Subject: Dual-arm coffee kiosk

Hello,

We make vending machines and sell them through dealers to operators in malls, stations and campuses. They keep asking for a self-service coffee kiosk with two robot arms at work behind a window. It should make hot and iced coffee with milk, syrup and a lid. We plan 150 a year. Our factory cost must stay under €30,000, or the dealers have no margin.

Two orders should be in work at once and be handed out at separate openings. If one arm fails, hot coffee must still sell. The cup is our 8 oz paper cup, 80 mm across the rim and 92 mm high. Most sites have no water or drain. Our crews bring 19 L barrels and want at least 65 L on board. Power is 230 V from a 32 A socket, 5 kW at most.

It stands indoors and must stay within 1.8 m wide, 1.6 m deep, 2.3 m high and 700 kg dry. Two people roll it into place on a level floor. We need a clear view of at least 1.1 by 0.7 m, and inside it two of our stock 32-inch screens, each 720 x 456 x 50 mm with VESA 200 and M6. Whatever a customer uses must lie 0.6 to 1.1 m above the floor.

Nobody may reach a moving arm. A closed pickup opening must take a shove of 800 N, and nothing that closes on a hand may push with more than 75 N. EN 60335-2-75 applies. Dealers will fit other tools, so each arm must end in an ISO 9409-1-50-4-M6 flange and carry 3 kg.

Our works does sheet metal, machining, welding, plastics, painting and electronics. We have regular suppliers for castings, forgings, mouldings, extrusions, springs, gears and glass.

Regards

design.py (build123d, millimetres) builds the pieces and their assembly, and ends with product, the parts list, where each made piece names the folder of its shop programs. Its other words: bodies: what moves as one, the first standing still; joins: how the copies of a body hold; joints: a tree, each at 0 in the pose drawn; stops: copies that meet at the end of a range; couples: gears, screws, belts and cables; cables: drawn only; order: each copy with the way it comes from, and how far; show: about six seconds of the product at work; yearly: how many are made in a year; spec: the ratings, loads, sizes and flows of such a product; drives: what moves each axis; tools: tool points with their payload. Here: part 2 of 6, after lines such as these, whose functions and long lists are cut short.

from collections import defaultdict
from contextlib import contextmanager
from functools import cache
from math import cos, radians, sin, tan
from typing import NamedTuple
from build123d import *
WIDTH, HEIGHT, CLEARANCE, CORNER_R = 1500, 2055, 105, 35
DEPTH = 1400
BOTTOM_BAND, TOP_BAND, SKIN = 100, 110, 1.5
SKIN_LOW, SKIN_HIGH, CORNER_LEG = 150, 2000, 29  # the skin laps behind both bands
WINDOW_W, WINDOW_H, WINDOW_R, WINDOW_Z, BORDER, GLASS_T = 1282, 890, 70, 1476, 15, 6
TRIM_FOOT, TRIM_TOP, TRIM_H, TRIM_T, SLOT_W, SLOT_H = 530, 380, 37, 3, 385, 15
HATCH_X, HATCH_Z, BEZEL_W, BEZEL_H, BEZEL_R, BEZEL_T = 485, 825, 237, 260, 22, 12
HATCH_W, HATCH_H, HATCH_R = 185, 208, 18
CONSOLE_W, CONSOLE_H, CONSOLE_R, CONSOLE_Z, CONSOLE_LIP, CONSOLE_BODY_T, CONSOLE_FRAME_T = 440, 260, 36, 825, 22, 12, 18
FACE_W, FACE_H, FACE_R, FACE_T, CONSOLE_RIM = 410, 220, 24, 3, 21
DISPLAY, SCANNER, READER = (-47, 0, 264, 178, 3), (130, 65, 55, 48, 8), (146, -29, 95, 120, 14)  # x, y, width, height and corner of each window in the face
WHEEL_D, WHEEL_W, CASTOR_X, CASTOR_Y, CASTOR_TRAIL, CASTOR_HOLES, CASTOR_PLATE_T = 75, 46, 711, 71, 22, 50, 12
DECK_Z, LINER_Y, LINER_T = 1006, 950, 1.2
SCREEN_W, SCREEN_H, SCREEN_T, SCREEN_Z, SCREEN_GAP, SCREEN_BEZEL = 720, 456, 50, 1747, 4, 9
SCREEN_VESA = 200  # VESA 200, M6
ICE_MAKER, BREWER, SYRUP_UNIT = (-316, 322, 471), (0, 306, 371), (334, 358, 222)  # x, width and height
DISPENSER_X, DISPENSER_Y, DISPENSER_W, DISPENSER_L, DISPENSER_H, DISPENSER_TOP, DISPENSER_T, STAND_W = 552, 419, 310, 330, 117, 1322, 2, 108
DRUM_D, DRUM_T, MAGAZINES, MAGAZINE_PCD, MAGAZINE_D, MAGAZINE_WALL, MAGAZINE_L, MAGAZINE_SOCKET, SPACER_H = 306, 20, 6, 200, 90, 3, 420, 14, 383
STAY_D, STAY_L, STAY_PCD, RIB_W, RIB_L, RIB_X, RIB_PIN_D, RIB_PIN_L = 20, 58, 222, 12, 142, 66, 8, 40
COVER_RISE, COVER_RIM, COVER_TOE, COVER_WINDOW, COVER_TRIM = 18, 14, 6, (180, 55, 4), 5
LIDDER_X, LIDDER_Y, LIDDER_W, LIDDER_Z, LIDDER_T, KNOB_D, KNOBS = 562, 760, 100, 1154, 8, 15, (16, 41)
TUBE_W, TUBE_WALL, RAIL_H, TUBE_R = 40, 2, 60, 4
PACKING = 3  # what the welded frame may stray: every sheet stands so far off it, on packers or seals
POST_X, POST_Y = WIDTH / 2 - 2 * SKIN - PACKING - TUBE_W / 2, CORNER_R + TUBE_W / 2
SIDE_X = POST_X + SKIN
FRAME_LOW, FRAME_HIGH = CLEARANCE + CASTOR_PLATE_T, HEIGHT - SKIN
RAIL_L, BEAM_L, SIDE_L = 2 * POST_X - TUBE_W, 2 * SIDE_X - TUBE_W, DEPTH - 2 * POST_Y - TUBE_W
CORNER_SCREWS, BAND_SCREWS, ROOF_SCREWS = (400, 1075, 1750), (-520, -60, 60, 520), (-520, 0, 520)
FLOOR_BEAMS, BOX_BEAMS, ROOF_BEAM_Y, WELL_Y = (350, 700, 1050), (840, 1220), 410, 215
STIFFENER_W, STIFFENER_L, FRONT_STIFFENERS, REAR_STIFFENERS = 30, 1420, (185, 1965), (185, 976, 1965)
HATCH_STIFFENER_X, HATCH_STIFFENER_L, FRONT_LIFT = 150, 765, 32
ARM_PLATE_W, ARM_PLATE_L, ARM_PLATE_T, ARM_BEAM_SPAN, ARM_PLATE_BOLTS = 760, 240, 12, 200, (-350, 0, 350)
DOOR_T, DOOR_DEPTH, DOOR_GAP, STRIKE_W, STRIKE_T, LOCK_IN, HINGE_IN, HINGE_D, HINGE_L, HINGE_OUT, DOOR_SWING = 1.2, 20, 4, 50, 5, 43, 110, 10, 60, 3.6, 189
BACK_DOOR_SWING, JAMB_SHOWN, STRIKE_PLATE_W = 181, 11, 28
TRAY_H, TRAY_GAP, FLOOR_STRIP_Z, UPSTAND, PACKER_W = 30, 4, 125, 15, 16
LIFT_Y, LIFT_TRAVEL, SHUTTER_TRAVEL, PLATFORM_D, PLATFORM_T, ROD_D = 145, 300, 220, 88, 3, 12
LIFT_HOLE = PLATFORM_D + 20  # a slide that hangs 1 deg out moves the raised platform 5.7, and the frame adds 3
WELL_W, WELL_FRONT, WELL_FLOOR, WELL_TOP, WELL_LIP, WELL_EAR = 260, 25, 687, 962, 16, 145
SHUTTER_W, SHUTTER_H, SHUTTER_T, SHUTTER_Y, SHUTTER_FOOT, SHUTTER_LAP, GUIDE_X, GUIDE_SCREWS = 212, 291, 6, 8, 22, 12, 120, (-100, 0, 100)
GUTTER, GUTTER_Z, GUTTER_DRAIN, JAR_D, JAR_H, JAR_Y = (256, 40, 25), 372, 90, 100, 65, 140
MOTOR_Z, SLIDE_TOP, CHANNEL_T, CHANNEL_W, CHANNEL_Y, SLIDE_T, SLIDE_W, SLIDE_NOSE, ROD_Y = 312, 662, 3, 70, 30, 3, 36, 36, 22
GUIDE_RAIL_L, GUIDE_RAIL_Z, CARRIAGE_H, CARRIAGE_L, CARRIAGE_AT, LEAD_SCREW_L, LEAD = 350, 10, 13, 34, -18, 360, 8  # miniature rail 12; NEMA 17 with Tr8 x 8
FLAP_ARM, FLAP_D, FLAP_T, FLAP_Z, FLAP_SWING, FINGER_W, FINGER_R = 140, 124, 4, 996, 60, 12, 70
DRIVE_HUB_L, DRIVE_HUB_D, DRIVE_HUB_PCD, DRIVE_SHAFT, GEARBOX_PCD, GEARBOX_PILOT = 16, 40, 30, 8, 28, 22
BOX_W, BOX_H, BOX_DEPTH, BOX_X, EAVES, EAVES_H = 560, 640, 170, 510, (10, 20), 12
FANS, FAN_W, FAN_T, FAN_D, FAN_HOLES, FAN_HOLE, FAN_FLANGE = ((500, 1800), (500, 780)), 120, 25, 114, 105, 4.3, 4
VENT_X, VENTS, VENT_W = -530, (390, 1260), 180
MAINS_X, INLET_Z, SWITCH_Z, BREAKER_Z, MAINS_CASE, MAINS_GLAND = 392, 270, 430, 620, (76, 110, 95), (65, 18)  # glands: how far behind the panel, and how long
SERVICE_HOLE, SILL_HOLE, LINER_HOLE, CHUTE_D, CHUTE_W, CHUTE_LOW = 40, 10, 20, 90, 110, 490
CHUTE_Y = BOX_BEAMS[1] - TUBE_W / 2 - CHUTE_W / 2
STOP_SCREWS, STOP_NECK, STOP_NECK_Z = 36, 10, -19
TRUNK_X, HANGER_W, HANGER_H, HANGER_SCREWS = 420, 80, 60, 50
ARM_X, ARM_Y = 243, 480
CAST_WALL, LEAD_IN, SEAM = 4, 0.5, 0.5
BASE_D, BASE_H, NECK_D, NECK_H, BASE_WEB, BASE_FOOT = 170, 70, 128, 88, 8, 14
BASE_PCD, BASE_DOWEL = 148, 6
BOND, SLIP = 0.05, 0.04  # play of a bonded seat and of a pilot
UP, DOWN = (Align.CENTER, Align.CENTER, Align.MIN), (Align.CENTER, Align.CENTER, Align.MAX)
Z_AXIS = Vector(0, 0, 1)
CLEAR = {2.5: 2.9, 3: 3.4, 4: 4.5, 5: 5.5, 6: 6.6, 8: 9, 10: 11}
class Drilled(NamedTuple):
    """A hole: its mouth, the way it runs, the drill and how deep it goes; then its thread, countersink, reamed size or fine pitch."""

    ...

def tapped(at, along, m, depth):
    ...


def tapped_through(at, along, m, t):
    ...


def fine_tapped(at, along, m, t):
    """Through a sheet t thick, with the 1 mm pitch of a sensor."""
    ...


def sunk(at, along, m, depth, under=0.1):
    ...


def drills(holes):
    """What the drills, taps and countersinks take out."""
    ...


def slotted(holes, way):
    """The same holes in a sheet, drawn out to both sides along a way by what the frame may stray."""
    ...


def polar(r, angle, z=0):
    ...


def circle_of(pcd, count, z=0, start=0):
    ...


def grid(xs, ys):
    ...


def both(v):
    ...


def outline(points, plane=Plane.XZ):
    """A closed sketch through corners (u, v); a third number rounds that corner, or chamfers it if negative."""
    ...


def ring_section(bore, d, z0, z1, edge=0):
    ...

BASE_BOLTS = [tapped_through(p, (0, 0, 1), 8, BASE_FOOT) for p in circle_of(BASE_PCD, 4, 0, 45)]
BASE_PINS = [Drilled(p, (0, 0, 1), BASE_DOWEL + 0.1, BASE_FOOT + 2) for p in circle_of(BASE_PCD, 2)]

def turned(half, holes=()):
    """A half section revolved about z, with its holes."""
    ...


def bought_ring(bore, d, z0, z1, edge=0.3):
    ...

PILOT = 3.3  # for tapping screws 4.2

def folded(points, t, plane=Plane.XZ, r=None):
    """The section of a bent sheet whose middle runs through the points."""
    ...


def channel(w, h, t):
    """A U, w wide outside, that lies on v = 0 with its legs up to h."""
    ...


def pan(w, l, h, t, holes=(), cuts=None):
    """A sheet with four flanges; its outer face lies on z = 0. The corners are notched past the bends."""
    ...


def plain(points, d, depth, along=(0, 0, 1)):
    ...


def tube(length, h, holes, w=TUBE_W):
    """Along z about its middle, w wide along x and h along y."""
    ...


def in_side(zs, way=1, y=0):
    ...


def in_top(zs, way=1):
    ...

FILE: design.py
def for_sleeves(zs, d, bevel=0):
    """Through both walls; the upper hole is bevelled where its weld is dressed flush."""
    return [Drilled((0, s * TUBE_W / 2, z), (0, -s, 0), d, 8, sink=bevel if s > 0 else 0) for z in zs for s in both(1)]


# ---------------------------------------------------------------- the frame
POST_L, POST_Z = FRAME_HIGH - FRAME_LOW, (FRAME_HIGH + FRAME_LOW) / 2
DECK_SCREW_X = 670
WELL_SCREWS, WELL_SCREW_Z, BRACKET_SCREWS, BRACKET_SCREW_Z, CHUTE_SCREWS = 70, 978, 52, 964, 30
LOW_BEAM_Z, LINER_SCREWS, BOX_SCREWS = DECK_Z - ARM_PLATE_T - TUBE_W / 2, (-600, -200, 200, 600), (15, 135)
LIDDER_POST_X, LIDDER_SCREWS = LIDDER_X + LIDDER_W / 2, (30, 78)
SLEEVE_D, SLEEVE_WALL, LIDDER_BOSS_D = 12, 1.5, 16
TUBES = {  # length, height and holes; the screws' pilots are drilled from templates once the frame is welded
    "Post": (POST_L, TUBE_W, in_side(z - POST_Z for z in CORNER_SCREWS)),
    "Base rail": (RAIL_L, RAIL_H, []),
    "Cross rail": (RAIL_L, TUBE_W, []),
    "Hatch rail": (RAIL_L, TUBE_W, in_top((x + u for x, u in grid(both(HATCH_X), both(WELL_EAR))), way=-1)),
    "Floor beam": (BEAM_L, TUBE_W, []),
    "Roof beam": (BEAM_L, TUBE_W, []),
    "Lidder beam": (BEAM_L, TUBE_W, for_sleeves([s * (LIDDER_POST_X + x) for s, x in grid(both(1), LIDDER_SCREWS)], LIDDER_BOSS_D, LIDDER_BOSS_D + 3)),
    "Base side rail": (SIDE_L, RAIL_H, in_side(BAND_SCREWS)),
    "Deck side rail": (SIDE_L, RAIL_H, in_side(both(STOP_SCREWS)) + [Drilled((s * TUBE_W / 2, STOP_NECK_Z, 0), (-s, 0, 0), STOP_NECK, 7) for s in both(1)]),
    "Top side rail": (SIDE_L, TUBE_W, in_side(BAND_SCREWS) + in_top(ROOF_SCREWS)),
    "Arm beam": (BEAM_L, TUBE_W, for_sleeves(ARM_PLATE_BOLTS, SLEEVE_D + 0.1) + in_top((x + u for x, u in grid(both(TRUNK_X), both(HANGER_SCREWS))), way=-1)),
    "Well beam": (BEAM_L, TUBE_W, in_side((x + u for x, u in grid(both(HATCH_X), both(WELL_SCREWS))), -1, WELL_SCREW_Z - LOW_BEAM_Z)
                  + in_side((x + u for x, u in grid(both(HATCH_X), both(BRACKET_SCREWS))), 1, BRACKET_SCREW_Z - LOW_BEAM_Z)),
    "Box beam": (BEAM_L, TUBE_W, in_top((-BOX_X - x for x in BOX_SCREWS), way=-1) + in_side(both(CHUTE_SCREWS), -1) + in_top(both(DECK_SCREW_X))),
    "Liner beam": (BEAM_L, TUBE_W, in_side(LINER_SCREWS, -1)),
}


def make_post():
    return tube(*TUBES["Post"])


def make_base_rail():
    return tube(*TUBES["Base rail"])


def make_cross_rail():
    return tube(*TUBES["Cross rail"])


def make_hatch_rail():
    return tube(*TUBES["Hatch rail"])


def make_roof_beam():
    return tube(*TUBES["Roof beam"])


def make_lidder_beam():
    return tube(*TUBES["Lidder beam"])


def make_stiffener():
    return tube(STIFFENER_L, STIFFENER_W, [], STIFFENER_W)


def make_hatch_stiffener():
    """Backs the front skin on each side of a shutter."""
    return tube(HATCH_STIFFENER_L, STIFFENER_W, [], STIFFENER_W)


LOWER_JAMB, UPPER_JAMB = (high - low - STIFFENER_W for low, high in zip(REAR_STIFFENERS, REAR_STIFFENERS[1:]))


def make_lower_jamb():
    return tube(LOWER_JAMB, STIFFENER_W, [], STIFFENER_W)


def make_upper_jamb():
    return tube(UPPER_JAMB, STIFFENER_W, [], STIFFENER_W)


def make_crush_sleeve():
    """Carries a bolt's clamping force through an arm beam."""
    return turned(ring_section(SLEEVE_D - 2 * SLEEVE_WALL, SLEEVE_D, 0, TUBE_W))


def make_floor_beam():
    return tube(*TUBES["Floor beam"])


def make_base_side_rail():
    return tube(*TUBES["Base side rail"])


def make_deck_side_rail():
    return tube(*TUBES["Deck side rail"])


def make_top_side_rail():
    return tube(*TUBES["Top side rail"])


def make_arm_beam():
    return tube(*TUBES["Arm beam"])


def make_well_beam():
    return tube(*TUBES["Well beam"])


def make_box_beam():
    return tube(*TUBES["Box beam"])


def make_liner_beam():
    return tube(*TUBES["Liner beam"])


LOWER_STRIKE, UPPER_STRIKE = DECK_Z - FRAME_LOW - 2 * RAIL_H, FRAME_HIGH - TUBE_W - DECK_Z
DOOR_X, BACK_DOOR_Y = WIDTH / 2 - SKIN, DEPTH - SKIN + PACKING  # the doors' faces: each stands as far off its upright
STRIKE_X, DOOR_SENSOR_Y, DOOR_SENSOR_Z = DOOR_X - DOOR_DEPTH - STRIKE_T / 2, 15, -150
STRIKE_HOLES = plain([(STRIKE_T / 2, y, DOOR_SENSOR_Z) for y in both(DOOR_SENSOR_Y)], 12.5, STRIKE_T + 1, (-1, 0, 0))


def strike_bar(length):
    """The doors close on it, and the cams of their locks turn behind it."""
    with BuildPart() as bar:
        Box(STRIKE_T, STRIKE_W, length)
        add(drills(STRIKE_HOLES), mode=Mode.SUBTRACT)
    return bar.part


def make_lower_strike_bar():
    return strike_bar(LOWER_STRIKE)


def make_upper_strike_bar():
    return strike_bar(UPPER_STRIKE)


def plate(w, h, r, t, holes=(), cuts=None):
    with BuildPart() as part:
        with BuildSketch():
            RectangleRounded(w, h, r) if r else Rectangle(w, h)
        extrude(amount=t)
        if cuts:
            extrude(cuts, t, mode=Mode.SUBTRACT)
        if holes:
            add(drills(holes), mode=Mode.SUBTRACT)
    return part.part


def openings(rounds=(), windows=(), slots=()):
    """A sketch of holes (x, y, d), windows (x, y, width, height, corner) and slots (x, y, length, width)."""
    with BuildSketch() as cuts:
        for x, y, d in rounds:
            with Locations((x, y)):
                Circle(d / 2)
        for x, y, w, h, r in windows:
            with Locations((x, y)):
                RectangleRounded(w, h, r)
        for x, y, length, w in slots:
            with Locations((x, y)):
                SlotOverall(length, w)
    return cuts.sketch


def rounds(points, d):
    return [(x, y, d) for x, y, *_ in points]


STRIKE_PLATE_HOLE = (STRIKE_PLATE_W / 2 - DOOR_GAP / 2 - DOOR_SENSOR_Y, -DOOR_SENSOR_Z)


def make_strike_plate():
    """For a back door; the lock lies at y = 0 and the sensor above it."""
    with BuildPart() as strike:
        with Locations((0, -DOOR_SENSOR_Z / 2)):
            Box(STRIKE_PLATE_W, 60 - DOOR_SENSOR_Z, STRIKE_T, align=UP)
        with Locations(STRIKE_PLATE_HOLE):
            Hole(STRIKE_HOLES[0].d / 2)
    return strike.part


CASTOR_BOLTS = [tapped_through((x, y, 0), (0, 0, 1), 8, CASTOR_PLATE_T) for x, y in grid(both(CASTOR_HOLES / 2), both(CASTOR_HOLES / 2))]


def make_castor_plate():
    return plate(72, 72, 4, CASTOR_PLATE_T, CASTOR_BOLTS)


PAD_AT = grid((49, 131), both(172))  # from a dispenser's axis
PAD_HOLES = [tapped_through((0, 0, ARM_PLATE_T), (0, 0, -1), 6, ARM_PLATE_T)]


def make_stand_pad():
    """Fills the room between a beam and the deck, under a dispenser's foot."""
    return plate(30, 30, 3, ARM_PLATE_T, PAD_HOLES)


LIDDER_BOSS_TAP = tapped((0, 0, TUBE_W), (0, 0, -1), 8, 20)


def make_lidder_boss():
    """Welded into both walls of the beam under a lid dispenser's post."""
    with BuildPart() as boss:
        Cylinder(LIDDER_BOSS_D / 2, TUBE_W, align=UP)
        add(drills([LIDDER_BOSS_TAP]), mode=Mode.SUBTRACT)
    return boss.part


def make_lift_stop():
    """Keeps the shut upper doors from being lifted off their pins."""
    return plate(STRIKE_W, 20, 3, ARM_PLATE_T)


def cabinet_outline(inset):
    return openings(windows=[(0, 0, WIDTH - 2 * inset, DEPTH - 2 * inset, CORNER_R - inset)])


def make_floor_strip():
    """Shuts the floor between a base rail and the bottom band, corners included."""
    with BuildPart() as strip:
        extrude(Pos(0, DEPTH / 2) * cabinet_outline(SKIN + PACKING), SKIN)
        Box(WIDTH, 2 * CORNER_R, SKIN, align=UP, mode=Mode.INTERSECT)
    return strip.part


PACKERS = {"Post packer": (SKIN_HIGH - SKIN_LOW, plain([(z - (SKIN_LOW + SKIN_HIGH) / 2, 0) for z in CORNER_SCREWS], 6, PACKING + 1)),
           "Band packer": (SIDE_L, plain(grid(BAND_SCREWS, [0]), 6, PACKING + 1))}


def packer(length, holes):
    """Fills the gap under a row of screws; the fitter takes a strip of 1 to 6 as the frame has come out."""
    return plate(length, PACKER_W, 0, PACKING, holes)


def make_post_packer():
    return packer(*PACKERS["Post packer"])


def make_band_packer():
    return packer(*PACKERS["Band packer"])


HANGER_FIXINGS = plain([(x, 0, -SKIN) for x in both(HANGER_SCREWS)], 4.8, SKIN)


def make_harness_hanger():
    t = SKIN
    side = [(HANGER_SCREWS + 8, -t / 2), (HANGER_W / 2 - t / 2, -t / 2), (HANGER_W / 2 - t / 2, t / 2 - HANGER_H)]
    with BuildPart() as hanger:
        extrude(folded(side + [(-x, z) for x, z in reversed(side)], t), 10, both=True)
        add(drills(HANGER_FIXINGS), mode=Mode.SUBTRACT)
    return hanger.part


ARM_PLATE_SCREWS = [sunk((x, y, ARM_PLATE_T), (0, 0, -1), 8, ARM_PLATE_T + 1) for x, y in grid(ARM_PLATE_BOLTS, both(ARM_BEAM_SPAN / 2))]
ARM_PLATE_PINS = [Drilled((x + h.at[0], 0, ARM_PLATE_T), (0, 0, -1), BASE_DOWEL - 0.2, ARM_PLATE_T + 2, ream=BASE_DOWEL - 0.02) for x in both(ARM_X) for h in BASE_PINS]
ARM_PLATE_HOLES = ARM_PLATE_SCREWS + ARM_PLATE_PINS + plain([(x + h.at[0], h.at[1]) for x in both(ARM_X) for h in BASE_BOLTS], CLEAR[8], ARM_PLATE_T + 1)


def make_arm_plate():
    return plate(ARM_PLATE_W, ARM_PLATE_L, 8, ARM_PLATE_T, ARM_PLATE_HOLES, openings(rounds(grid(both(ARM_X), [0]), 60)))


# ---------------------------------------------------------------- skins
# Front and rear are drawn as seen from outside, with y as the height above the floor and z outward.
SKIN_W, SKIN_Z = WIDTH - 2 * CORNER_R, (SKIN_LOW + SKIN_HIGH) / 2
GLAZING = BORDER - 8  # how far the gasket laps over the skin
BEZEL_SCREWS, CONSOLE_SCREWS = grid(both(102), both(85)), grid(both(CONSOLE_W / 2 - CONSOLE_RIM / 2), both(70))
CONSOLE_FRONT_Z = CONSOLE_Z + CONSOLE_LIP / 2
CONSOLE_OPENING = (CONSOLE_W - 2 * CONSOLE_RIM, CONSOLE_H - CONSOLE_LIP - 2 * CONSOLE_RIM, 8)


def skin_panel(cuts):
    with BuildPart() as panel:
        with Locations((0, SKIN_Z)):
            Box(SKIN_W, SKIN_HIGH - SKIN_LOW, SKIN, align=UP)
        extrude(cuts, SKIN, mode=Mode.SUBTRACT)
    return panel.part


def make_front_skin():
    holes = rounds([(x + u, HATCH_Z + v) for x in both(HATCH_X) for u, v in BEZEL_SCREWS], CLEAR[4]) + rounds([(u, CONSOLE_FRONT_Z + v) for u, v in CONSOLE_SCREWS], 4)
    return skin_panel(openings(holes, [(0, WINDOW_Z, WINDOW_W - 2 * GLAZING, WINDOW_H - 2 * GLAZING, WINDOW_R - GLAZING), (0, CONSOLE_FRONT_Z, *CONSOLE_OPENING),
                                       *((x, HATCH_Z, HATCH_W + 1, HATCH_H + 1, HATCH_R + 0.5) for x in both(HATCH_X))]))


FAN_SCREWS, GLAND_HOLE = grid(both(FAN_HOLES / 2), both(FAN_HOLES / 2)), 25.4
MAINS_SCREWS, SWITCH_HOLE, HANDLE_H, BREAKER_FLAP = grid(both(30), both(46)), 22.5, 32, (50, 70, 4)
GRILLE = [(v, 2 * ((FAN_D / 2) ** 2 - (abs(v) + 3) ** 2) ** 0.5 // 1, 6) for v in range(-45, 46, 10)]  # height, length and width of the slots over a fan


def make_fan_guard():
    return plate(FAN_W, FAN_W, 6, SKIN, cuts=openings(rounds(FAN_SCREWS, 4.6), slots=[(0, *slot) for slot in GRILLE]))


def make_rear_panel():
    """Its upper doorway passes the brewer, its lower one the waste bins."""
    grilles = [(x, z + v, *size) for x, z in FANS for v, *size in GRILLE]
    inlets = [(VENT_X, z + bank + v, VENT_W, 6) for z, bank in grid(VENTS, both(60)) for v in range(-42, 43, 14)]
    doorways = [(0, (low + high) / 2, DOOR_W + 2 * (DOOR_GAP + JAMB_SHOWN), high - low, 3) for low, high in ((LOWER_DOOR[0] - 3, LOWER_DOOR[1] + 3), (DECK_Z - 2, UPPER_DOOR[1] + 3))]
    screws_at = [(x + u, z + v) for x, z in FANS for u, v in FAN_SCREWS] + [(MAINS_X + u, z + v) for z in (SWITCH_Z, BREAKER_Z) for u, v in MAINS_SCREWS]
    holes = rounds(screws_at, 4.6) + [(MAINS_X, INLET_Z, GLAND_HOLE), (MAINS_X, SWITCH_Z, SWITCH_HOLE)]
    return skin_panel(openings(holes, [*doorways, (MAINS_X, BREAKER_Z, *BREAKER_FLAP)], grilles + inlets))


def make_corner():
    """A quarter round about z, with a leg that lies on the post. It is welded to its panel and the seam ground flush: one blank wouldn't fit the laser's table"""
    outer, inner = CORNER_R - SKIN, CORNER_R - 2 * SKIN
    with BuildPart() as corner:
        with BuildSketch():
            Circle(outer)
            Circle(inner, mode=Mode.SUBTRACT)
            Rectangle(CORNER_R, CORNER_R, align=(Align.MIN, Align.MAX), mode=Mode.INTERSECT)
            with Locations((inner, 0)):
                Rectangle(SKIN, CORNER_LEG, align=Align.MIN)
        extrude(amount=(SKIN_HIGH - SKIN_LOW) / 2, both=True)
        add(slotted(CORNER_HOLES, Z_AXIS), mode=Mode.SUBTRACT)
    return corner.part


CORNER_HOLES = plain([(CORNER_R - SKIN, POST_Y - CORNER_R, z - SKIN_Z) for z in CORNER_SCREWS], 4.8, SKIN, (-1, 0, 0))


def band_holes(z):
    return [Drilled((s * WIDTH / 2, DEPTH / 2 + y, z), (-s, 0, 0), 4.8, SKIN) for s in both(1) for y in BAND_SCREWS if y < 0]


def band(h, screw_z):
    """Half of a band: its front lies on y = 0, its legs reach the middle of the sides."""
    with BuildPart() as half:
        extrude(folded(channel(WIDTH, DEPTH / 2 - 0.5, SKIN), SKIN, Plane.XY, CORNER_R - SKIN), h, dir=Z_AXIS)
        add(slotted(band_holes(screw_z), (0, 1, 0)), mode=Mode.SUBTRACT)
    return half.part


BOTTOM_SCREW_Z, TOP_SCREW_Z = FRAME_LOW + RAIL_H / 2 - CLEARANCE, TOP_BAND - SKIN - TUBE_W / 2


def make_bottom_band():
    return band(BOTTOM_BAND, BOTTOM_SCREW_Z)


def make_top_band():
    return band(TOP_BAND, TOP_SCREW_Z)


LIGHT_Y, LIGHT_L, CAMERA_AT = 300, 1100, (420, 520)
ROOF_FIXINGS = grid(both(SIDE_X), ROOF_SCREWS)
LIGHT_SCREWS = [(x, LIGHT_Y - DEPTH / 2) for x in both(LIGHT_L / 2 - 50)]
CAMERA_SCREWS = [(s * CAMERA_AT[0] + u, CAMERA_AT[1] - DEPTH / 2) for s in both(1) for u in both(22)]


def make_roof():
    with BuildPart() as roof:
        extrude(cabinet_outline(SKIN + PACKING), SKIN)
        extrude(openings(rounds(LIGHT_SCREWS + CAMERA_SCREWS, 4.8)), SKIN, mode=Mode.SUBTRACT)
        add(slotted(plain(ROOF_FIXINGS, 4.8, SKIN), (1, 0, 0)), mode=Mode.SUBTRACT)
    return roof.part


def make_band_seal():
    """A bead all round inside a band: at the roof's edge, and at the floor's."""
    with BuildPart() as bead:
        extrude(cabinet_outline(SKIN), PACKING)
        extrude(cabinet_outline(SKIN + PACKING), PACKING, mode=Mode.SUBTRACT)
    return bead.part


DOOR_W = SIDE_L / 2 - 1.5 * DOOR_GAP
LOWER_DOOR, UPPER_DOOR = (CLEARANCE + BOTTOM_BAND + 3, DECK_Z - RAIL_H - 3), (DECK_Z + 5, HEIGHT - TOP_BAND - 3)
LOCK_D, LOCK_FLATS = 19, 16  # cam lock 19, in its double-D cut-out


def double_d(play=0):
    with BuildSketch() as section:
        Circle((LOCK_D + play) / 2)
        Rectangle(2 * LOCK_D, LOCK_FLATS + play, mode=Mode.INTERSECT)
    return section.sketch


def door(low, high):
    return pan(DOOR_W, high - low, DOOR_DEPTH, DOOR_T, cuts=Pos(DOOR_W / 2 - LOCK_IN, 0) * double_d(0.3))


def make_lower_door():
    return door(*LOWER_DOOR)


def make_upper_door():
    return door(*UPPER_DOOR)


def make_leak_tray():
    # Its four corners are welded tight after folding; the beads are left out
    return pan(BEAM_L - 2 * TRAY_GAP, SIDE_L - 2 * TRAY_GAP, TRAY_H, SKIN)


def make_tray_seal():
    """A bead between the tray's walls and the base rails."""
    with BuildPart() as bead:
        Box(BEAM_L, SIDE_L, 5, align=UP)
        Box(BEAM_L - 2 * TRAY_GAP, SIDE_L - 2 * TRAY_GAP, 5, align=UP, mode=Mode.SUBTRACT)
    return bead.part


DECK_TOP, DECK_X, DECK_FRONT, DECK_BACK = DECK_Z + SKIN, STRIKE_X - STRIKE_T / 2 - PACKING, 2 * SKIN + PACKING, DEPTH - CORNER_R - PACKING
NOTCH_X, NOTCH_Y, DAM, DAM_SQUEEZE = POST_X - TUBE_W / 2 - PACKING, POST_Y + TUBE_W / 2 + PACKING, 4, 1
LIDDER_FOOT, LINER_FOOT_X = 95, 620
SILL_WAY = (180, 90)
APPLIANCE_WAYS = BREWER_WAY, OUTER_WAY = (120, 960), (250, 960)  # under the appliances, whose hoses couple to their floors
BREWER_FEET, OUTER_FEET = grid([120], (1020, 1285)), grid((200, 440), (1020, 1285))
DECK_SCREWS = grid(both(DECK_SCREW_X), BOX_BEAMS)
SERVICE_HOLES = DISPENSER_WAY, LIDDER_WAY, HOSE_WAY, REAR_WAY = (640, DISPENSER_Y + 55), (680, LIDDER_Y - 95), (620, LIDDER_Y + 125), (600, 1080)
DECK_WAYS = [*SERVICE_HOLES, *((-x, y) for x, y in (DISPENSER_WAY, LIDDER_WAY, REAR_WAY))]


def make_deck():
    """One sheet with its sides turned up; what is spilt on it leaves through the lifts' openings into the drained wells"""
    paired = ([(ARM_X, ARM_Y, BASE_D + 2 * PACKING), (HATCH_X, LIFT_Y, LIFT_HOLE), (LINER_FOOT_X, LINER_Y + 18, PILOT)]
              + rounds(APPLIANCE_WAYS, SERVICE_HOLE) + rounds(BREWER_FEET + OUTER_FEET, CLEAR[6])
              + rounds([(LIDDER_POST_X + x, LIDDER_Y) for x in LIDDER_SCREWS] + [(DISPENSER_X + x, DISPENSER_Y + y) for x, y in PAD_AT], 11))
    holes = ([(s * x, y, d) for x, y, d in paired for s in both(1)] + rounds(DECK_WAYS, SERVICE_HOLE) + rounds(DECK_SCREWS, 4.8)
             + [(0, CHUTE_Y, CHUTE_D + 2), (-SILL_WAY[0], SILL_WAY[1], SILL_HOLE)])
    with BuildPart() as deck:
        with Locations((0, (DECK_FRONT + DECK_BACK) / 2)):
            Box(2 * NOTCH_X, DECK_BACK - DECK_FRONT, SKIN, align=UP)
        extrude(folded(channel(2 * DECK_X, UPSTAND, SKIN), SKIN, Plane.XZ.offset(-DEPTH / 2)), DEPTH / 2 - NOTCH_Y, both=True)
        extrude(openings(holes), SKIN, mode=Mode.SUBTRACT)
    return deck.part


def deck_seal(edge):
    """An L section that dams one end of the deck from upstand to upstand, and closes the gaps to posts and skin."""
    def rim(out, end):
        side = [(end, NOTCH_Y - out), (NOTCH_X + out, NOTCH_Y - out), (NOTCH_X + out, edge - out)]
        return side + [(-x, y) for x, y in reversed(side)]

    with BuildPart() as seal:
        extrude(outline(rim(PACKING + DAM_SQUEEZE, DECK_X) + rim(0, DECK_X)[::-1], Plane.XY), SKIN + DAM, dir=Z_AXIS)
        extrude(outline(rim(0, DECK_X - 2 * SKIN) + rim(-DAM, DECK_X - 2 * SKIN)[::-1], Plane.XY.offset(SKIN)), DAM, dir=Z_AXIS)
    return seal.part


def make_front_deck_seal():
    return deck_seal(DECK_FRONT)


def make_rear_deck_seal():
    return deck_seal(DEPTH - DECK_BACK)


def make_base_seal():
    """A coved bead between an arm's base and the deck."""
    r = BASE_D / 2
    return turned(outline([(r, 0), (r + PACKING, 0), (r + PACKING, SKIN), (r + PACKING + DAM, SKIN), (r, SKIN + PACKING + DAM)]))


CHUTE_L = DECK_Z - 2 - CHUTE_LOW

CHUTE_HOLES = plain([(x, SKIN, DECK_Z - TUBE_W / 2 - CHUTE_LOW) for x in both(CHUTE_SCREWS)], 4.8, SKIN, (0, -1, 0))
DRAIN_HOSE, DRAIN_BRACKET_T, DRAIN_PORTS, LEVEL_SENSOR_AT = 18, 2, [(90 + 28 * k, 25) for k in range(5)], (146, -25)


def make_grounds_chute():
    """Leads the grounds from the deck to their bin; its back lies on y = 0."""
    with BuildPart() as chute:
        extrude(folded(channel(CHUTE_W, (CHUTE_W + CHUTE_D) / 2, SKIN), SKIN, Plane.XY), CHUTE_L, dir=Z_AXIS)
        add(drills(CHUTE_HOLES), mode=Mode.SUBTRACT)
    return chute.part


def make_drain_bracket():
    """Welded to the chute's side at x = 0; it holds the ends of the drain hoses and the level sensor over the second bin."""
    t = DRAIN_BRACKET_T
    with BuildPart() as bracket:
        extrude(folded([(t / 2, 40), (t / 2, t / 2), (DRAIN_PORTS[-1][0] + DRAIN_HOSE, t / 2)], t), CHUTE_W / 2 - 8, both=True)
        extrude(openings(rounds(DRAIN_PORTS, DRAIN_HOSE + 0.5) + [(*LEVEL_SENSOR_AT, 12.5)]), t, mode=Mode.SUBTRACT)
    return bracket.part


LINER_H, LINER_W = FRAME_HIGH - 5 - DECK_TOP, 2 * NOTCH_X
SCREEN_X, LINER_WAY_Z = (SCREEN_W + SCREEN_GAP) / 2, FRAME_HIGH - 65
VESA = grid(both(SCREEN_VESA / 2), both(SCREEN_VESA / 2))
LINER_TOP_HOLES = plain([(x, 0, FRAME_HIGH - TUBE_W / 2 - DECK_TOP) for x in LINER_SCREWS], 4.8, LINER_T, (0, 1, 0))
LINER_FOOT_HOLES = plain([(x, 18, LINER_T) for x in both(LINER_FOOT_X)], 4.8, LINER_T, (0, 0, -1))
LINER_VESA_HOLES = plain([(x + u, LINER_T, SCREEN_Z - DECK_TOP + v) for x in both(SCREEN_X) for u, v in VESA], CLEAR[6], LINER_T, (0, -1, 0))


def make_liner():
    """Stands on the deck with its face on y = 0; the appliances look through it."""
    t, flange = LINER_T, 30
    with BuildPart() as liner:
        extrude(folded([(t / 2, LINER_H), (t / 2, t / 2), (flange, t / 2)], t, Plane.YZ), LINER_W / 2 - 2 * t - 0.5, both=True)
        extrude(folded(channel(LINER_W, flange, t), t, Plane.XY.offset(2 * t + 0.5)), LINER_H - TUBE_W - 5, dir=Z_AXIS)
        for x, w, h in (ICE_MAKER, BREWER, SYRUP_UNIT):
            with Locations((x, 0, -1)):
                Box(w + 4, 3 * flange, h + 3, align=UP, mode=Mode.SUBTRACT)
        leads = plain([(x, t, SCREEN_Z - DECK_TOP) for x in both(SCREEN_X)], SERVICE_HOLE, t, (0, -1, 0)) + plain([(REAR_WAY[0], t, LINER_WAY_Z - DECK_TOP)], LINER_HOLE, t, (0, -1, 0))
        add(drills(LINER_TOP_HOLES + LINER_FOOT_HOLES + LINER_VESA_HOLES + leads), mode=Mode.SUBTRACT)
    return liner.part


# ---------------------------------------------------------------- window, hatches and console
GASKET_T, GASKET_SQUEEZE, GLASS_LAP, GLASS_EDGE, SILL_LIGHT_T = 2, 0.4, 10, 3, 8
GLASS_Z, PANE_INSET = -GASKET_T - GLASS_T, GLAZING - GLASS_LAP
BAR_W, BAR_L, STRIP_W, STRIP_T = GLASS_T + 2 * GASKET_T, 540, 25, 3
BAR_HOLES = [tapped_through((x, 0, BAR_W), (0, 0, -1), 4, BAR_W) for x in (-210, 0, 210)]
STRIP_HOLES = plain([(h.at[0], 0, STRIP_T) for h in BAR_HOLES], CLEAR[4], STRIP_T, (0, 0, -1))


def window_outline(inset, z):
    return Pos(0, 0, z) * openings(windows=[(0, 0, WINDOW_W - 2 * inset, WINDOW_H - 2 * inset, WINDOW_R - inset)])


def make_glass():
    """It laps behind the skin all round."""
    with BuildPart() as glass:
        extrude(window_outline(PANE_INSET, 0), GLASS_T)
    return glass.part


def make_window_gasket():
    """An S section: one groove takes the skin's edge, the other the glass; the clamp strips squeeze it by GASKET_SQUEEZE on each side of the glass."""
    with BuildPart() as gasket:
        extrude(window_outline(PANE_INSET - GLASS_EDGE, -BAR_W), BAR_W)
        extrude(window_outline(GLAZING, 0), SKIN)
        extrude(window_outline(0, SKIN - GASKET_SQUEEZE), GASKET_T + 1)
        extrude(window_outline(PANE_INSET, GLASS_Z + GASKET_SQUEEZE), GLASS_T - 2 * GASKET_SQUEEZE, mode=Mode.SUBTRACT)
        extrude(window_outline(BORDER, -BAR_W), 2 * BAR_W, mode=Mode.SUBTRACT)
    return gasket.part


def make_glazing_bar():
    """Welded behind the skin: the glass stands between six of them, and two more take the console's carrier."""
    return plate(BAR_L, BAR_W, 0, BAR_W, BAR_HOLES)


def make_clamp_strip():
    """Screwed to a glazing bar; it reaches over the glass toward +y."""
    with BuildPart() as strip:
        extrude(openings(windows=[(0, (STRIP_W - BAR_W) / 2 - 1, BAR_L, STRIP_W, 2)]), STRIP_T)
        add(drills(STRIP_HOLES), mode=Mode.SUBTRACT)
    return strip.part


SLOT_Y = 3 + SLOT_H / 2


def make_sill_trim():
    with BuildPart() as trim:
        side = [(TRIM_FOOT / 2, 0), (TRIM_FOOT / 2, 2), (TRIM_TOP / 2 + 6, TRIM_H, 40)]
        extrude(outline(side + [(-p[0], *p[1:]) for p in reversed(side)], Plane.XY), TRIM_T, dir=Z_AXIS)
        extrude(openings(slots=[(0, SLOT_Y, SLOT_W, SLOT_H)]), TRIM_T, mode=Mode.SUBTRACT)
    return trim.part


def make_sill_light():
    """Sits behind the glass and shines through the trim's slot."""
    with BuildPart() as light:
        extrude(openings(slots=[(0, SLOT_Y, SLOT_W + 2, SLOT_H + 2)]), SILL_LIGHT_T)
    return light.part


INSERT_D, INSERT_L = 5, 8  # heat-set insert M4
BEZEL_HOLES, BEZEL_EDGE, HATCH_EDGE = plain(BEZEL_SCREWS, INSERT_D, INSERT_L + 0.5), 2, 5


def make_hatch_bezel():
    with BuildPart() as bezel:
        add(plate(BEZEL_W, BEZEL_H, BEZEL_R, BEZEL_T, BEZEL_HOLES, openings(windows=[(0, 0, HATCH_W, HATCH_H, HATCH_R)])))
        fillet(bezel.faces().sort_by(Axis.Z)[-1].outer_wire().edges(), BEZEL_EDGE)
        fillet(bezel.faces().sort_by(Axis.Z)[-1].inner_wires().edges(), HATCH_EDGE)
    return bezel.part


CONSOLE_BODY_HOLES = plain([(x, y + CONSOLE_LIP / 2) for x, y in CONSOLE_SCREWS], 4, CONSOLE_BODY_T + 1)
CONSOLE_FRAME_HOLES, CONSOLE_EDGE = plain(CONSOLE_SCREWS, 2.7, 13), 5


def make_console_body():
    with BuildPart() as body:
        add(plate(CONSOLE_W, CONSOLE_H, CONSOLE_R, CONSOLE_BODY_T, CONSOLE_BODY_HOLES, openings(windows=[(0, CONSOLE_LIP / 2, *CONSOLE_OPENING)])))
        fillet(body.faces().sort_by(Axis.Z)[-1].outer_wire().edges(), CONSOLE_EDGE)
    return body.part


def make_console_frame():
    with BuildPart() as frame:
        add(plate(CONSOLE_W, CONSOLE_H - CONSOLE_LIP, CONSOLE_R, CONSOLE_FRAME_T, CONSOLE_FRAME_HOLES, openings(windows=[(0, 0, *CONSOLE_OPENING)])))
        fillet(frame.faces().sort_by(Axis.Z)[-1].outer_wire().edges(), CONSOLE_EDGE)
    return frame.part


def make_console_face():
    return plate(FACE_W, FACE_H, FACE_R, FACE_T, cuts=openings(windows=[DISPLAY, SCANNER, READER]))


FACE_Z, CARRIER_T, CARRIER_BARS, PLUG_HOLE = SKIN + CONSOLE_BODY_T + CONSOLE_FRAME_T, 2, 110, 20


def unit_taps(window):
    x, y, w, h, _ = window
    return [tapped((x + u, y + v, -FACE_Z - BAR_W), (0, 0, 1), 4, 10) for u, v in grid(both(w // 2 - 6), both(h // 2 - 6))]


def console_unit(window, rim):
    """Its back is screwed to the carrier; its nose, with a raised rim that wide, fills a window of the face."""
    x, y, w, h, r = window
    with BuildPart() as unit:
        extrude(Pos(0, 0, FACE_T) * openings(windows=[(x, y, w - 2, h - 2, r)]), -FACE_T - SEAM)
        extrude(Pos(0, 0, -SEAM) * openings(windows=[(x, y, w + 7, h + 7, r + 3)]), SEAM - FACE_Z - BAR_W)
        extrude(Pos(0, 0, FACE_T) * openings(windows=[(x, y, w - 2 - 2 * rim, h - 2 - 2 * rim, r - rim)]), -1, mode=Mode.SUBTRACT)
        add(drills(unit_taps(window)), mode=Mode.SUBTRACT)
    return unit.part


def make_touch_display():
    return console_unit(DISPLAY, 2)


def make_code_scanner():
    return console_unit(SCANNER, 3)


def make_card_reader():
    return console_unit(READER, 4)


CONSOLE_UNITS = {"Touch display": DISPLAY, "Code scanner": SCANNER, "Card reader": READER}
CARRIER_SCREWS = grid([h.at[0] for h in BAR_HOLES], both(CARRIER_BARS))


def make_console_carrier():
    """Takes every push on display, scanner and reader to the skin."""
    screws_at = CARRIER_SCREWS + [h.at for window in CONSOLE_UNITS.values() for h in unit_taps(window)]
    return plate(CONSOLE_W, 2 * CARRIER_BARS + 16, 4, CARRIER_T, cuts=openings(rounds(screws_at, CLEAR[4]) + rounds(CONSOLE_UNITS.values(), PLUG_HOLE)))


# ---------------------------------------------------------------- wells, slides and flaps
SHUTTER_AXIS_Y, LIFT_AXIS_Y = SHUTTER_Y + SHUTTER_T + SLIDE_NOSE, LIFT_Y + ROD_Y
SLIDE_BAR_L, SLIDE_BAR_W, SLIDE_BAR_T, SLIDE_BAR_Y = WELL_W - 10, 25, 6, 8
CHANNEL_H, HANGERS = WELL_FLOOR - SLIDE_BAR_T - MOTOR_Z, [(x, SLIDE_BAR_Y) for x in both(24)]
NEMA_17 = grid(both(15.5), both(15.5))
WELL_WALL_HOLES = plain([(x, WELL_Y - SKIN, WELL_SCREW_Z) for x in both(WELL_SCREWS)], 4.8, SKIN, (0, 1, 0))
SLIDE_BAR_HOLES = [tapped_through((x, 0, 0), (0, 0, 1), 5, SLIDE_BAR_T) for x, _ in HANGERS]
EAR_HOLES = plain([(WELL_EAR - WELL_W / 2, 0, -SKIN)], 5.5, SKIN)
DRAIN_AT, DRAIN_BORE, NIPPLE_L, CUP_SENSOR_Z, HAND_SENSOR_AT = (65, 110), 12, 25, 760, (42, 905)
COLLAR_H, WIPER_D, WIPER_H = DECK_TOP - LIFT_TRAVEL - PLATFORM_T - WELL_FLOOR - SKIN, 18, 5
ROD_BUSH_D, ROD_BUSH_L, ROD_SEAT_D, ROD_SEAT = 14, 8, 14, 0.5
SHUTTER_SCREW_Z = 14
SHUTTER_Z = SLIDE_TOP + SHUTTER_SCREW_Z - SHUTTER_FOOT + SHUTTER_H / 2
TAG_D, TAG_T, TAG_X, TAG_Z, TAG_GAP = 10, 3, -80, SHUTTER_Z + SHUTTER_H / 2 - 9, 3  # the coded magnet in the pane's upper edge
TAG_BRACKET_Y, TAG_LEAD_Y = 38, 95


def make_well():
    """The walls of the room behind a hatch: the back hangs on the well beam, the sides by their ears under the hatch rail."""
    t = SKIN
    with BuildPart() as well:
        walls = [(u, WELL_Y - v) for u, v in channel(WELL_W, WELL_Y - WELL_FRONT, t)]
        extrude(folded(walls, t, Plane.XY.offset(WELL_FLOOR)), WELL_TOP - WELL_FLOOR, dir=Z_AXIS)
        with Locations((0, WELL_Y - t / 2, WELL_TOP)):
            Box(2 * WELL_SCREWS + 40, t, LOW_BEAM_Z + 18 - WELL_TOP, align=UP)
        sensors = plain([(0, WELL_Y - t, CUP_SENSOR_Z)], 12.5, t, (0, 1, 0)) + plain([(WELL_W / 2 - t, *HAND_SENSOR_AT)], 12.5, t, (1, 0, 0))
        lead = plain([(t - WELL_W / 2, TAG_LEAD_Y, TAG_Z)], SILL_HOLE, t, (-1, 0, 0))
        add(drills(WELL_WALL_HOLES + sensors + lead), mode=Mode.SUBTRACT)
    return well.part


def make_well_ear():
    """Spot welded on a side wall, at x = 0; the hatch rail lies on z = 0."""
    t = SKIN
    with BuildPart() as ear:
        extrude(folded([(t / 2, -30), (t / 2, -t / 2), (25, -t / 2)], t), TUBE_W / 2, both=True)
        add(drills(EAR_HOLES), mode=Mode.SUBTRACT)
    return ear.part


def make_sensor_bracket():
    """Spot welded inside a side wall, at x = 0; it holds the sensor that looks for the pane."""
    t, reach = SKIN, WELL_W / 2 - SKIN + TAG_X
    with BuildPart() as bracket:
        extrude(folded([(t / 2, 25), (t / 2, t / 2), (reach + 12, t / 2)], t, Plane.XY), 12, both=True)
        add(drills(plain([(reach, 0, 0)], 12.5, t, (0, 1, 0))), mode=Mode.SUBTRACT)
    return bracket.part


def make_gutter():
    # Under the shutter's slot and its guides. Its corners are welded tight; the beads are left out
    return pan(*GUTTER, SKIN, cuts=openings([(GUTTER_DRAIN, 0, DRAIN_BORE)]))


SILL_Z, WIPE = HATCH_Z - HATCH_H / 2, 0.3  # the open shutter still stands between its two wipers


def make_outer_wiper():
    """Bonded behind the skin; it sheds over the bezel's sill."""
    y, tip = 2 * SKIN, SHUTTER_Y + WIPE
    with BuildPart() as wiper:
        extrude(outline([(y, SILL_Z - 12), (y + 1.5, SILL_Z - 12), (y + 1.5, SILL_Z - 0.5), (tip, SILL_Z + 1.5), (tip, SILL_Z + 2.5), (y, SILL_Z)], Plane.YZ), HATCH_W / 2 + 10, both=True)
    return wiper.part


def make_inner_wiper():
    """Straddles the pan's front lip and slopes from the pane into the pan."""
    y, top, tip = WELL_FRONT, WELL_FLOOR + WELL_LIP, SHUTTER_Y + SHUTTER_T - WIPE
    grip = [(y - 1.5, top + 2), (y - 1.5, top - 9), (y, top - 9), (y, top), (y + SKIN, top), (y + SKIN, top - 9), (y + SKIN + 1.5, top - 9), (y + SKIN + 1.5, top + 1)]
    with BuildPart() as wiper:
        extrude(outline([*grip, (tip, SILL_Z + 2.5), (tip, SILL_Z + 1)], Plane.YZ), HATCH_W / 2, both=True)
    return wiper.part


def make_well_floor():
    # A drip pan, welded tight into the walls and at its corners; the beads are left out
    depth = WELL_Y - SKIN - WELL_FRONT
    ways = [Drilled((*at, WELL_FLOOR + SKIN), (0, 0, -1), d, SKIN) for at, d in (((0, LIFT_Y), ROD_D + 2), (DRAIN_AT, DRAIN_BORE))]
    with BuildPart() as floor:
        add(Pos(0, WELL_FRONT + depth / 2, WELL_FLOOR) * pan(WELL_W - 2 * SKIN, depth, WELL_LIP, SKIN))
        add(drills(ways), mode=Mode.SUBTRACT)
    return floor.part


def make_slide_bar():
    """Welded under the pan from wall to wall, so that a slide hangs on it with no screw through the pan."""
    return plate(SLIDE_BAR_L, SLIDE_BAR_W, 0, SLIDE_BAR_T, SLIDE_BAR_HOLES)


def collar_section():
    bore, bush, seat = ROD_D / 2 + 0.5, ROD_BUSH_D / 2, COLLAR_H - WIPER_H
    return outline([(bore, 0, -0.3), (15, 0, -0.3), (15, COLLAR_H, -2), (WIPER_D / 2, COLLAR_H, -LEAD_IN), (WIPER_D / 2, seat), (bush, seat, -LEAD_IN),
                    (bush, seat - ROD_BUSH_L), (bore, seat - ROD_BUSH_L)])


def make_rod_collar():
    """Stands higher than the pan's lip, holds the rod's bush and wiper and stops the lowered platform."""
    return turned(collar_section())


def make_rod_bush():
    return bought_ring(ROD_D + 0.15, ROD_BUSH_D + 0.06, 0, ROD_BUSH_L)


def make_rod_wiper():
    r, lip = WIPER_D / 2 + 0.03, ROD_D / 2 - 0.15
    return turned(outline([(lip + 0.5, 0), (r, 0, -0.3), (r, 3.5), (lip + 1.5, 3.5), (lip + 0.5, WIPER_H - 0.3), (lip, WIPER_H - 0.3), (lip + 0.5, 3)]))


def make_drain_nipple():
    r = DRAIN_BORE / 2
    return turned(outline([(r, 0), (r + 3, 0), (r + 3, 4), (r + 1, 4), (r + 1, NIPPLE_L - 6), (r + 1.6, NIPPLE_L - 6), (r + 0.8, NIPPLE_L), (r, NIPPLE_L)]))


# A slide stands on its motor's face, about the lead screw; its rail lies toward +y.
RAIL_HOLES = [GUIDE_RAIL_Z + 12.5 + 25 * k for k in range(14)]
RAIL_SCREWS = [tapped_through((0, CHANNEL_Y, RAIL_HOLES[k]), (0, 1, 0), 3, CHANNEL_T) for k in (2, 5, 8, 11)]
HANGER_HOLES = plain([(x, y, CHANNEL_H - CHANNEL_T) for x, y in HANGERS], CLEAR[6], CHANNEL_T)  # the slide finds its place in these before it is screwed tight
# Where the carriage ends and which way: at the top, with the shutter open and with the lift down. A screw's head stops it at the first two, the rod's collar at the last, with the flag over the whole face of a sensor.
SLIDE_ENDS = [(SLIDE_TOP - MOTOR_Z + CARRIAGE_AT - down + way * CARRIAGE_L / 2, way) for down, way in ((0, 1), (SHUTTER_TRAVEL, -1), (LIFT_TRAVEL, -1))]
BESIDE_RAIL, STOP_HEAD, SLIDE_LEG, FLAG_X, FLAG_W, SENSOR_SHIFT = 11.5, 8.5, 32, 26, 12, 3
FLAG_Z = FLAG_W / 2 - SLIDE_LEG
END_SENSORS = [z - way * CARRIAGE_L / 2 - CARRIAGE_AT + FLAG_Z for z, way in SLIDE_ENDS]  # their heights; each can be shifted in its slot
END_STOPS = [tapped_through((-BESIDE_RAIL, CHANNEL_Y, z + way * STOP_HEAD / 2), (0, 1, 0), 5, CHANNEL_T) for z, way in SLIDE_ENDS[:2]]
CHANNEL_TAPS = RAIL_SCREWS + END_STOPS


def make_slide_channel():
    t, web = CHANNEL_T, CHANNEL_Y + CHANNEL_T / 2
    with BuildPart() as part:
        extrude(folded([(-24, t / 2), (web, t / 2), (web, CHANNEL_H - t / 2), (-6, CHANNEL_H - t / 2)], t, Plane.YZ), CHANNEL_W / 2, both=True)
        extrude(openings(rounds(NEMA_17, CLEAR[3]) + [(0, 0, 22.3)]), t, mode=Mode.SUBTRACT)
        extrude(Plane.ZX.offset(CHANNEL_Y) * openings(slots=[(z, FLAG_X, 8.3 + 2 * SENSOR_SHIFT, 8.3) for z in END_SENSORS]), t, mode=Mode.SUBTRACT)
        add(drills(CHANNEL_TAPS + HANGER_HOLES), mode=Mode.SUBTRACT)
    return part.part


SLIDE_BACK = CHANNEL_Y - CARRIAGE_H
CARRIAGE_HOLES = plain([(x, SLIDE_BACK - SLIDE_T, CARRIAGE_AT + z) for x, z in grid(both(10), both(7.5))], CLEAR[3], SLIDE_T, (0, 1, 0))
NUT_HOLES = [tapped_through((x, 0, SLIDE_T), (0, 0, -1), 3, SLIDE_T) for x in both(8)]
NOSE_HOLES = [tapped_through((x, -SLIDE_NOSE, SHUTTER_SCREW_Z), (0, 1, 0), 4, SLIDE_T) for x in both(10)]


def slide_blank():
    t = SLIDE_T
    with BuildPart() as part:
        extrude(folded([(SLIDE_BACK - t / 2, -SLIDE_LEG), (SLIDE_BACK - t / 2, t / 2), (t / 2 - SLIDE_NOSE, t / 2), (t / 2 - SLIDE_NOSE, SHUTTER_SCREW_Z + 8)], t, Plane.YZ), SLIDE_W / 2, both=True)
        with Locations((0, SLIDE_BACK, FLAG_Z)):
            Box(FLAG_X + FLAG_W / 2, t, FLAG_W, align=(Align.MIN, Align.MAX, Align.CENTER))
        extrude(openings([(0, 0, 10.6), (0, -ROD_Y, CLEAR[5])]), t, mode=Mode.SUBTRACT)
        add(drills(CARRIAGE_HOLES + NUT_HOLES + NOSE_HOLES), mode=Mode.SUBTRACT)
    return part.part


def make_slide():
    """Its back leg sits on the carriage and has the sensors' flag; its front leg takes the shutter, its shelf the nut and the lift's rod, on a seat milled square to the back leg."""
    with BuildPart() as part:
        add(slide_blank())
        with Locations((0, -ROD_Y, SLIDE_T)):
            Cylinder(ROD_SEAT_D / 2, ROD_SEAT, align=DOWN, mode=Mode.SUBTRACT)
    return part.part


ROD_L = DECK_TOP - PLATFORM_T - SLIDE_TOP - SLIDE_T + ROD_SEAT
ROD_HOLES = [tapped((0, 0, z), (0, 0, way), 5, 12) for z, way in ((0, 1), (ROD_L, -1))]


def make_lift_rod():
    return turned(ring_section(0, ROD_D, 0, ROD_L), ROD_HOLES)


def make_lift_platform():
    with BuildPart() as platform:
        Cylinder(PLATFORM_D / 2, PLATFORM_T, align=UP)
        Hole(CLEAR[5] / 2)
    return platform.part


SHUTTER_HOLES = plain([(h.at[0], SHUTTER_FOOT - SHUTTER_H / 2) for h in NOSE_HOLES], CLEAR[4], SHUTTER_T + 1)


def make_shutter():
    """Polycarbonate, drawn back up. A shove of 1000 N near its top bows it by 24, which draws each edge 4 out of its lap."""
    with BuildPart() as pane:
        add(plate(SHUTTER_W, SHUTTER_H, 4, SHUTTER_T, SHUTTER_HOLES))
        with Locations((-TAG_X, TAG_Z - SHUTTER_Z, SHUTTER_T)):
            Cylinder(TAG_D / 2 + BOND, TAG_T, align=DOWN, mode=Mode.SUBTRACT)
    return pane.part


def make_pane_magnet():
    return bought_ring(0, TAG_D, 0, TAG_T)


SHUTTER_PLAY = 1.5  # the shutter hangs on the frame, its guides on the front
GUIDE_BAR_W, GUIDE_BAR_T, GUIDE_RIB = 16, 12, 4
GUIDE_L, GUIDE_T, GUIDE_REBATE, GUIDE_LIP = 260, 20, SHUTTER_Y + SHUTTER_T + SHUTTER_PLAY - 2 * SKIN, SHUTTER_LAP + SHUTTER_PLAY
GUIDE_WALL = SHUTTER_W / 2 + SHUTTER_PLAY - GUIDE_X
GUIDE_SECTION = [(GUIDE_WALL, 0), (GUIDE_WALL + GUIDE_RIB, 0), (GUIDE_WALL + GUIDE_RIB, GUIDE_BAR_T), (GUIDE_BAR_W / 2, GUIDE_BAR_T), (GUIDE_BAR_W / 2, GUIDE_T),
                 (GUIDE_WALL - GUIDE_LIP, GUIDE_T), (GUIDE_WALL - GUIDE_LIP, GUIDE_REBATE), (GUIDE_WALL, GUIDE_REBATE)]
GUIDE_HOLES = plain([(0, GUIDE_T, z) for z in GUIDE_SCREWS], CLEAR[5], GUIDE_T - GUIDE_BAR_T + 1, (0, -1, 0))
GUIDE_BAR_HOLES = [tapped_through((x, 0, GUIDE_BAR_T), (0, 0, -1), 5, GUIDE_BAR_T) for x in GUIDE_SCREWS]


def make_shutter_guide():
    with BuildPart() as guide:
        extrude(outline(GUIDE_SECTION, Plane.XY), GUIDE_L / 2, both=True)
        add(drills(GUIDE_HOLES), mode=Mode.SUBTRACT)
    return guide.part


def make_guide_bar():
    """Welded behind the skin. A shove of 1000 N on the shutter prises at a screw with 1.8 kN, a quarter of what its 8 of thread hold."""
    return plate(GUIDE_L, GUIDE_BAR_W, 0, GUIDE_BAR_T, GUIDE_BAR_HOLES)


DRIVE_HUB_FLANGE, DRIVE_HUB_BOSS, SET_SCREW_Z = 5, 20, 10
DRIVE_HUB_HOLES = [tapped_through(p, (0, 0, 1), 4, DRIVE_HUB_FLANGE) for p in circle_of(DRIVE_HUB_PCD, 3, 0, 60)] + [tapped_through((DRIVE_HUB_BOSS / 2, 0, SET_SCREW_Z), (-1, 0, 0), 4, (DRIVE_HUB_BOSS - DRIVE_SHAFT) / 2 + 0.6)]
GEARBOX_HOLES = circle_of(GEARBOX_PCD, 4, 0, 45)


def gearbox_holes(t):
    """Too near the pilot's bore for the laser: they are drilled."""
    return plain(GEARBOX_HOLES, CLEAR[3], t + 0.5)


def drive_hub_section():
    bore = DRIVE_SHAFT / 2 + 0.01
    return outline([(bore, 0, -0.3), (DRIVE_HUB_D / 2, 0, -0.3), (DRIVE_HUB_D / 2, DRIVE_HUB_FLANGE, -0.3), (DRIVE_HUB_BOSS / 2, DRIVE_HUB_FLANGE),
                    (DRIVE_HUB_BOSS / 2, DRIVE_HUB_L, -LEAD_IN), (bore, DRIVE_HUB_L, -0.3)])


def make_drive_hub():
    return turned(drive_hub_section(), DRIVE_HUB_HOLES)


def make_flap():
    """Swings about z to shut the lift's opening from below; its two fingers, of magnetic steel, cover the whole face of their sensors."""
    with BuildPart() as flap:
        with BuildSketch():
            with Locations((0, -FLAP_ARM / 2)):
                SlotCenterToCenter(FLAP_ARM, DRIVE_HUB_D + 4, rotation=90)
            with Locations((0, -FLAP_ARM)):
                Circle(FLAP_D / 2)
            with PolarLocations(FINGER_R / 2 + 2, 2, FLAP_SWING, 2 * FLAP_SWING):
                SlotCenterToCenter(FINGER_R, FINGER_W)
        extrude(amount=FLAP_T)
        extrude(openings(rounds([h.at for h in DRIVE_HUB_HOLES[:3]], CLEAR[4]) + [(0, 0, DRIVE_SHAFT + 2)]), FLAP_T, mode=Mode.SUBTRACT)
    return flap.part


FLAP_MOTOR_Z, BRACKET_BACK = FLAP_Z - DRIVE_HUB_L - 4, WELL_Y + TUBE_W - LIFT_Y - FLAP_ARM
BRACKET_HOLES = plain([(x, BRACKET_BACK + CHANNEL_T, BRACKET_SCREW_Z - FLAP_MOTOR_Z) for x in both(BRACKET_SCREWS)], 4.8, CHANNEL_T, (0, -1, 0))
FLAP_SENSOR_HOLES = [fine_tapped(polar(FINGER_R, k * FLAP_SWING, CHANNEL_T), (0, 0, -1), 8, CHANNEL_T) for k in range(4)]  # right open, left shut, right shut, left open


def make_flap_bracket():
    t, back = CHANNEL_T, BRACKET_BACK + CHANNEL_T / 2
    with BuildPart() as bracket:
        extrude(folded([(back, -26), (back, t / 2), (FINGER_R, t / 2)], t, Plane.YZ), FINGER_R + 10, both=True)
        extrude(openings([(0, 0, GEARBOX_PILOT + 0.3)]), t, mode=Mode.SUBTRACT)
        add(drills(BRACKET_HOLES + FLAP_SENSOR_HOLES + gearbox_holes(t)), mode=Mode.SUBTRACT)
    return bracket.part


# ---------------------------------------------------------------- cup dispensers
# A dispenser is drawn about its turret's axis, with z = 0 on its top and x toward the side door.
DROP_X, DROP_D, FUNNEL_D = -MAGAZINE_PCD / 2, MAGAZINE_D - 2 * MAGAZINE_WALL, 92
RELEASE_SCREWS = [(DROP_X + x, s * y) for x, y in ((-40, 50), (58, 22)) for s in both(1)]  # outside and inside the ring that the cups slide on
COVER_W, COVER_H, COVER_SCREWS = DISPENSER_L - 4, DISPENSER_H + COVER_RISE, 140
COVER_HOLES = plain([(-DISPENSER_W / 2, y, DISPENSER_H / 2) for y in both(COVER_SCREWS)], PILOT, DISPENSER_T, (1, 0, 0))
DRUM_HUB_Z = 3  # the hub and the tips of the drum's screws pass over the heads of the gearbox's screws
INDEX_R, DRUM_GAP, GLIDES = 45, DRUM_HUB_Z + DRIVE_HUB_FLANGE, circle_of(298, 4, 0, 45)
INDEX_HOLE = fine_tapped((INDEX_R, 0, 0), (0, 0, 1), 8, DISPENSER_T)


def make_dispenser_housing():
    """Drawn open side up."""
    cuts = openings(rounds(RELEASE_SCREWS, CLEAR[3]) + [(0, 0, GEARBOX_PILOT + 0.3), (DROP_X, 0, FUNNEL_D)])
    return pan(DISPENSER_W, DISPENSER_L, DISPENSER_H, DISPENSER_T, COVER_HOLES + [INDEX_HOLE] + gearbox_holes(DISPENSER_T), cuts)


COVER_FIXINGS = grid(both(COVER_SCREWS), [COVER_RISE / 2])


def make_dispenser_cover():
    """A hood with a window, open below, where the arm's shoulder passes; y points down."""
    with BuildPart() as cover:
        with Locations((0, 2 * SKIN)):
            add(pan(COVER_W, COVER_H + 4 * SKIN, COVER_RIM, SKIN))
        # Its sides taper only as far as the brake can fold them
        beyond = COVER_H / 2 + 4 * SKIN
        extrude(outline([(2 * SKIN - COVER_H / 2, COVER_RIM), (COVER_H / 2, COVER_TOE), (COVER_H / 2, 0), (beyond, 0), (beyond, COVER_RIM)], Plane.YZ), COVER_W / 2, both=True, mode=Mode.SUBTRACT)
        extrude(openings(rounds(COVER_FIXINGS, 4.8), [(0, 0, *COVER_WINDOW)]), SKIN, mode=Mode.SUBTRACT)
    return cover.part


def make_cover_trim():
    """Frames the cover's window."""
    w, h, r = COVER_WINDOW
    with BuildPart() as trim:
        extrude(openings(windows=[(0, 0, w, h, r)]), SKIN)
        extrude(Pos(0, 0, SKIN) * openings(windows=[(0, 0, w + 2 * COVER_TRIM, h + 2 * COVER_TRIM, r + COVER_TRIM)]), SKIN)
        extrude(openings(windows=[(0, 0, w - 2 * SKIN, h - 2 * SKIN, r - SKIN)]), 2 * SKIN, mode=Mode.SUBTRACT)
    return trim.part


STAND_H, STAND_FOOT = DISPENSER_TOP - 10 - DECK_TOP, DISPENSER_W / 2 + 6
FOOT_T, FOOT_W, FOOT_L = 3, 142, 370
FOOT_BOLTS = plain([(*at, FOOT_T) for at in PAD_AT], 8, FOOT_T, (0, 0, -1))


def make_dispenser_stand():
    """A channel that is spot welded inside the housing."""
    t, wall, inside = DISPENSER_T, DISPENSER_W / 2 - DISPENSER_T, DISPENSER_L - 2 * DISPENSER_T
    with BuildPart() as stand:
        extrude(folded([(wall - v, u) for u, v in channel(inside, STAND_W, t)], t, Plane.XY.offset(FOOT_T)), STAND_H - FOOT_T, dir=Z_AXIS)
    return stand.part


RIB_PIN_IN = 10
RIB_PIN_HOLE = Drilled((0, 0, 0), (0, 0, 1), RIB_PIN_D - 0.2, RIB_PIN_IN + 3, ream=RIB_PIN_D - 0.02)


def make_stand_rib():
    return plate(RIB_W, RIB_W, 0, RIB_L, [RIB_PIN_HOLE])
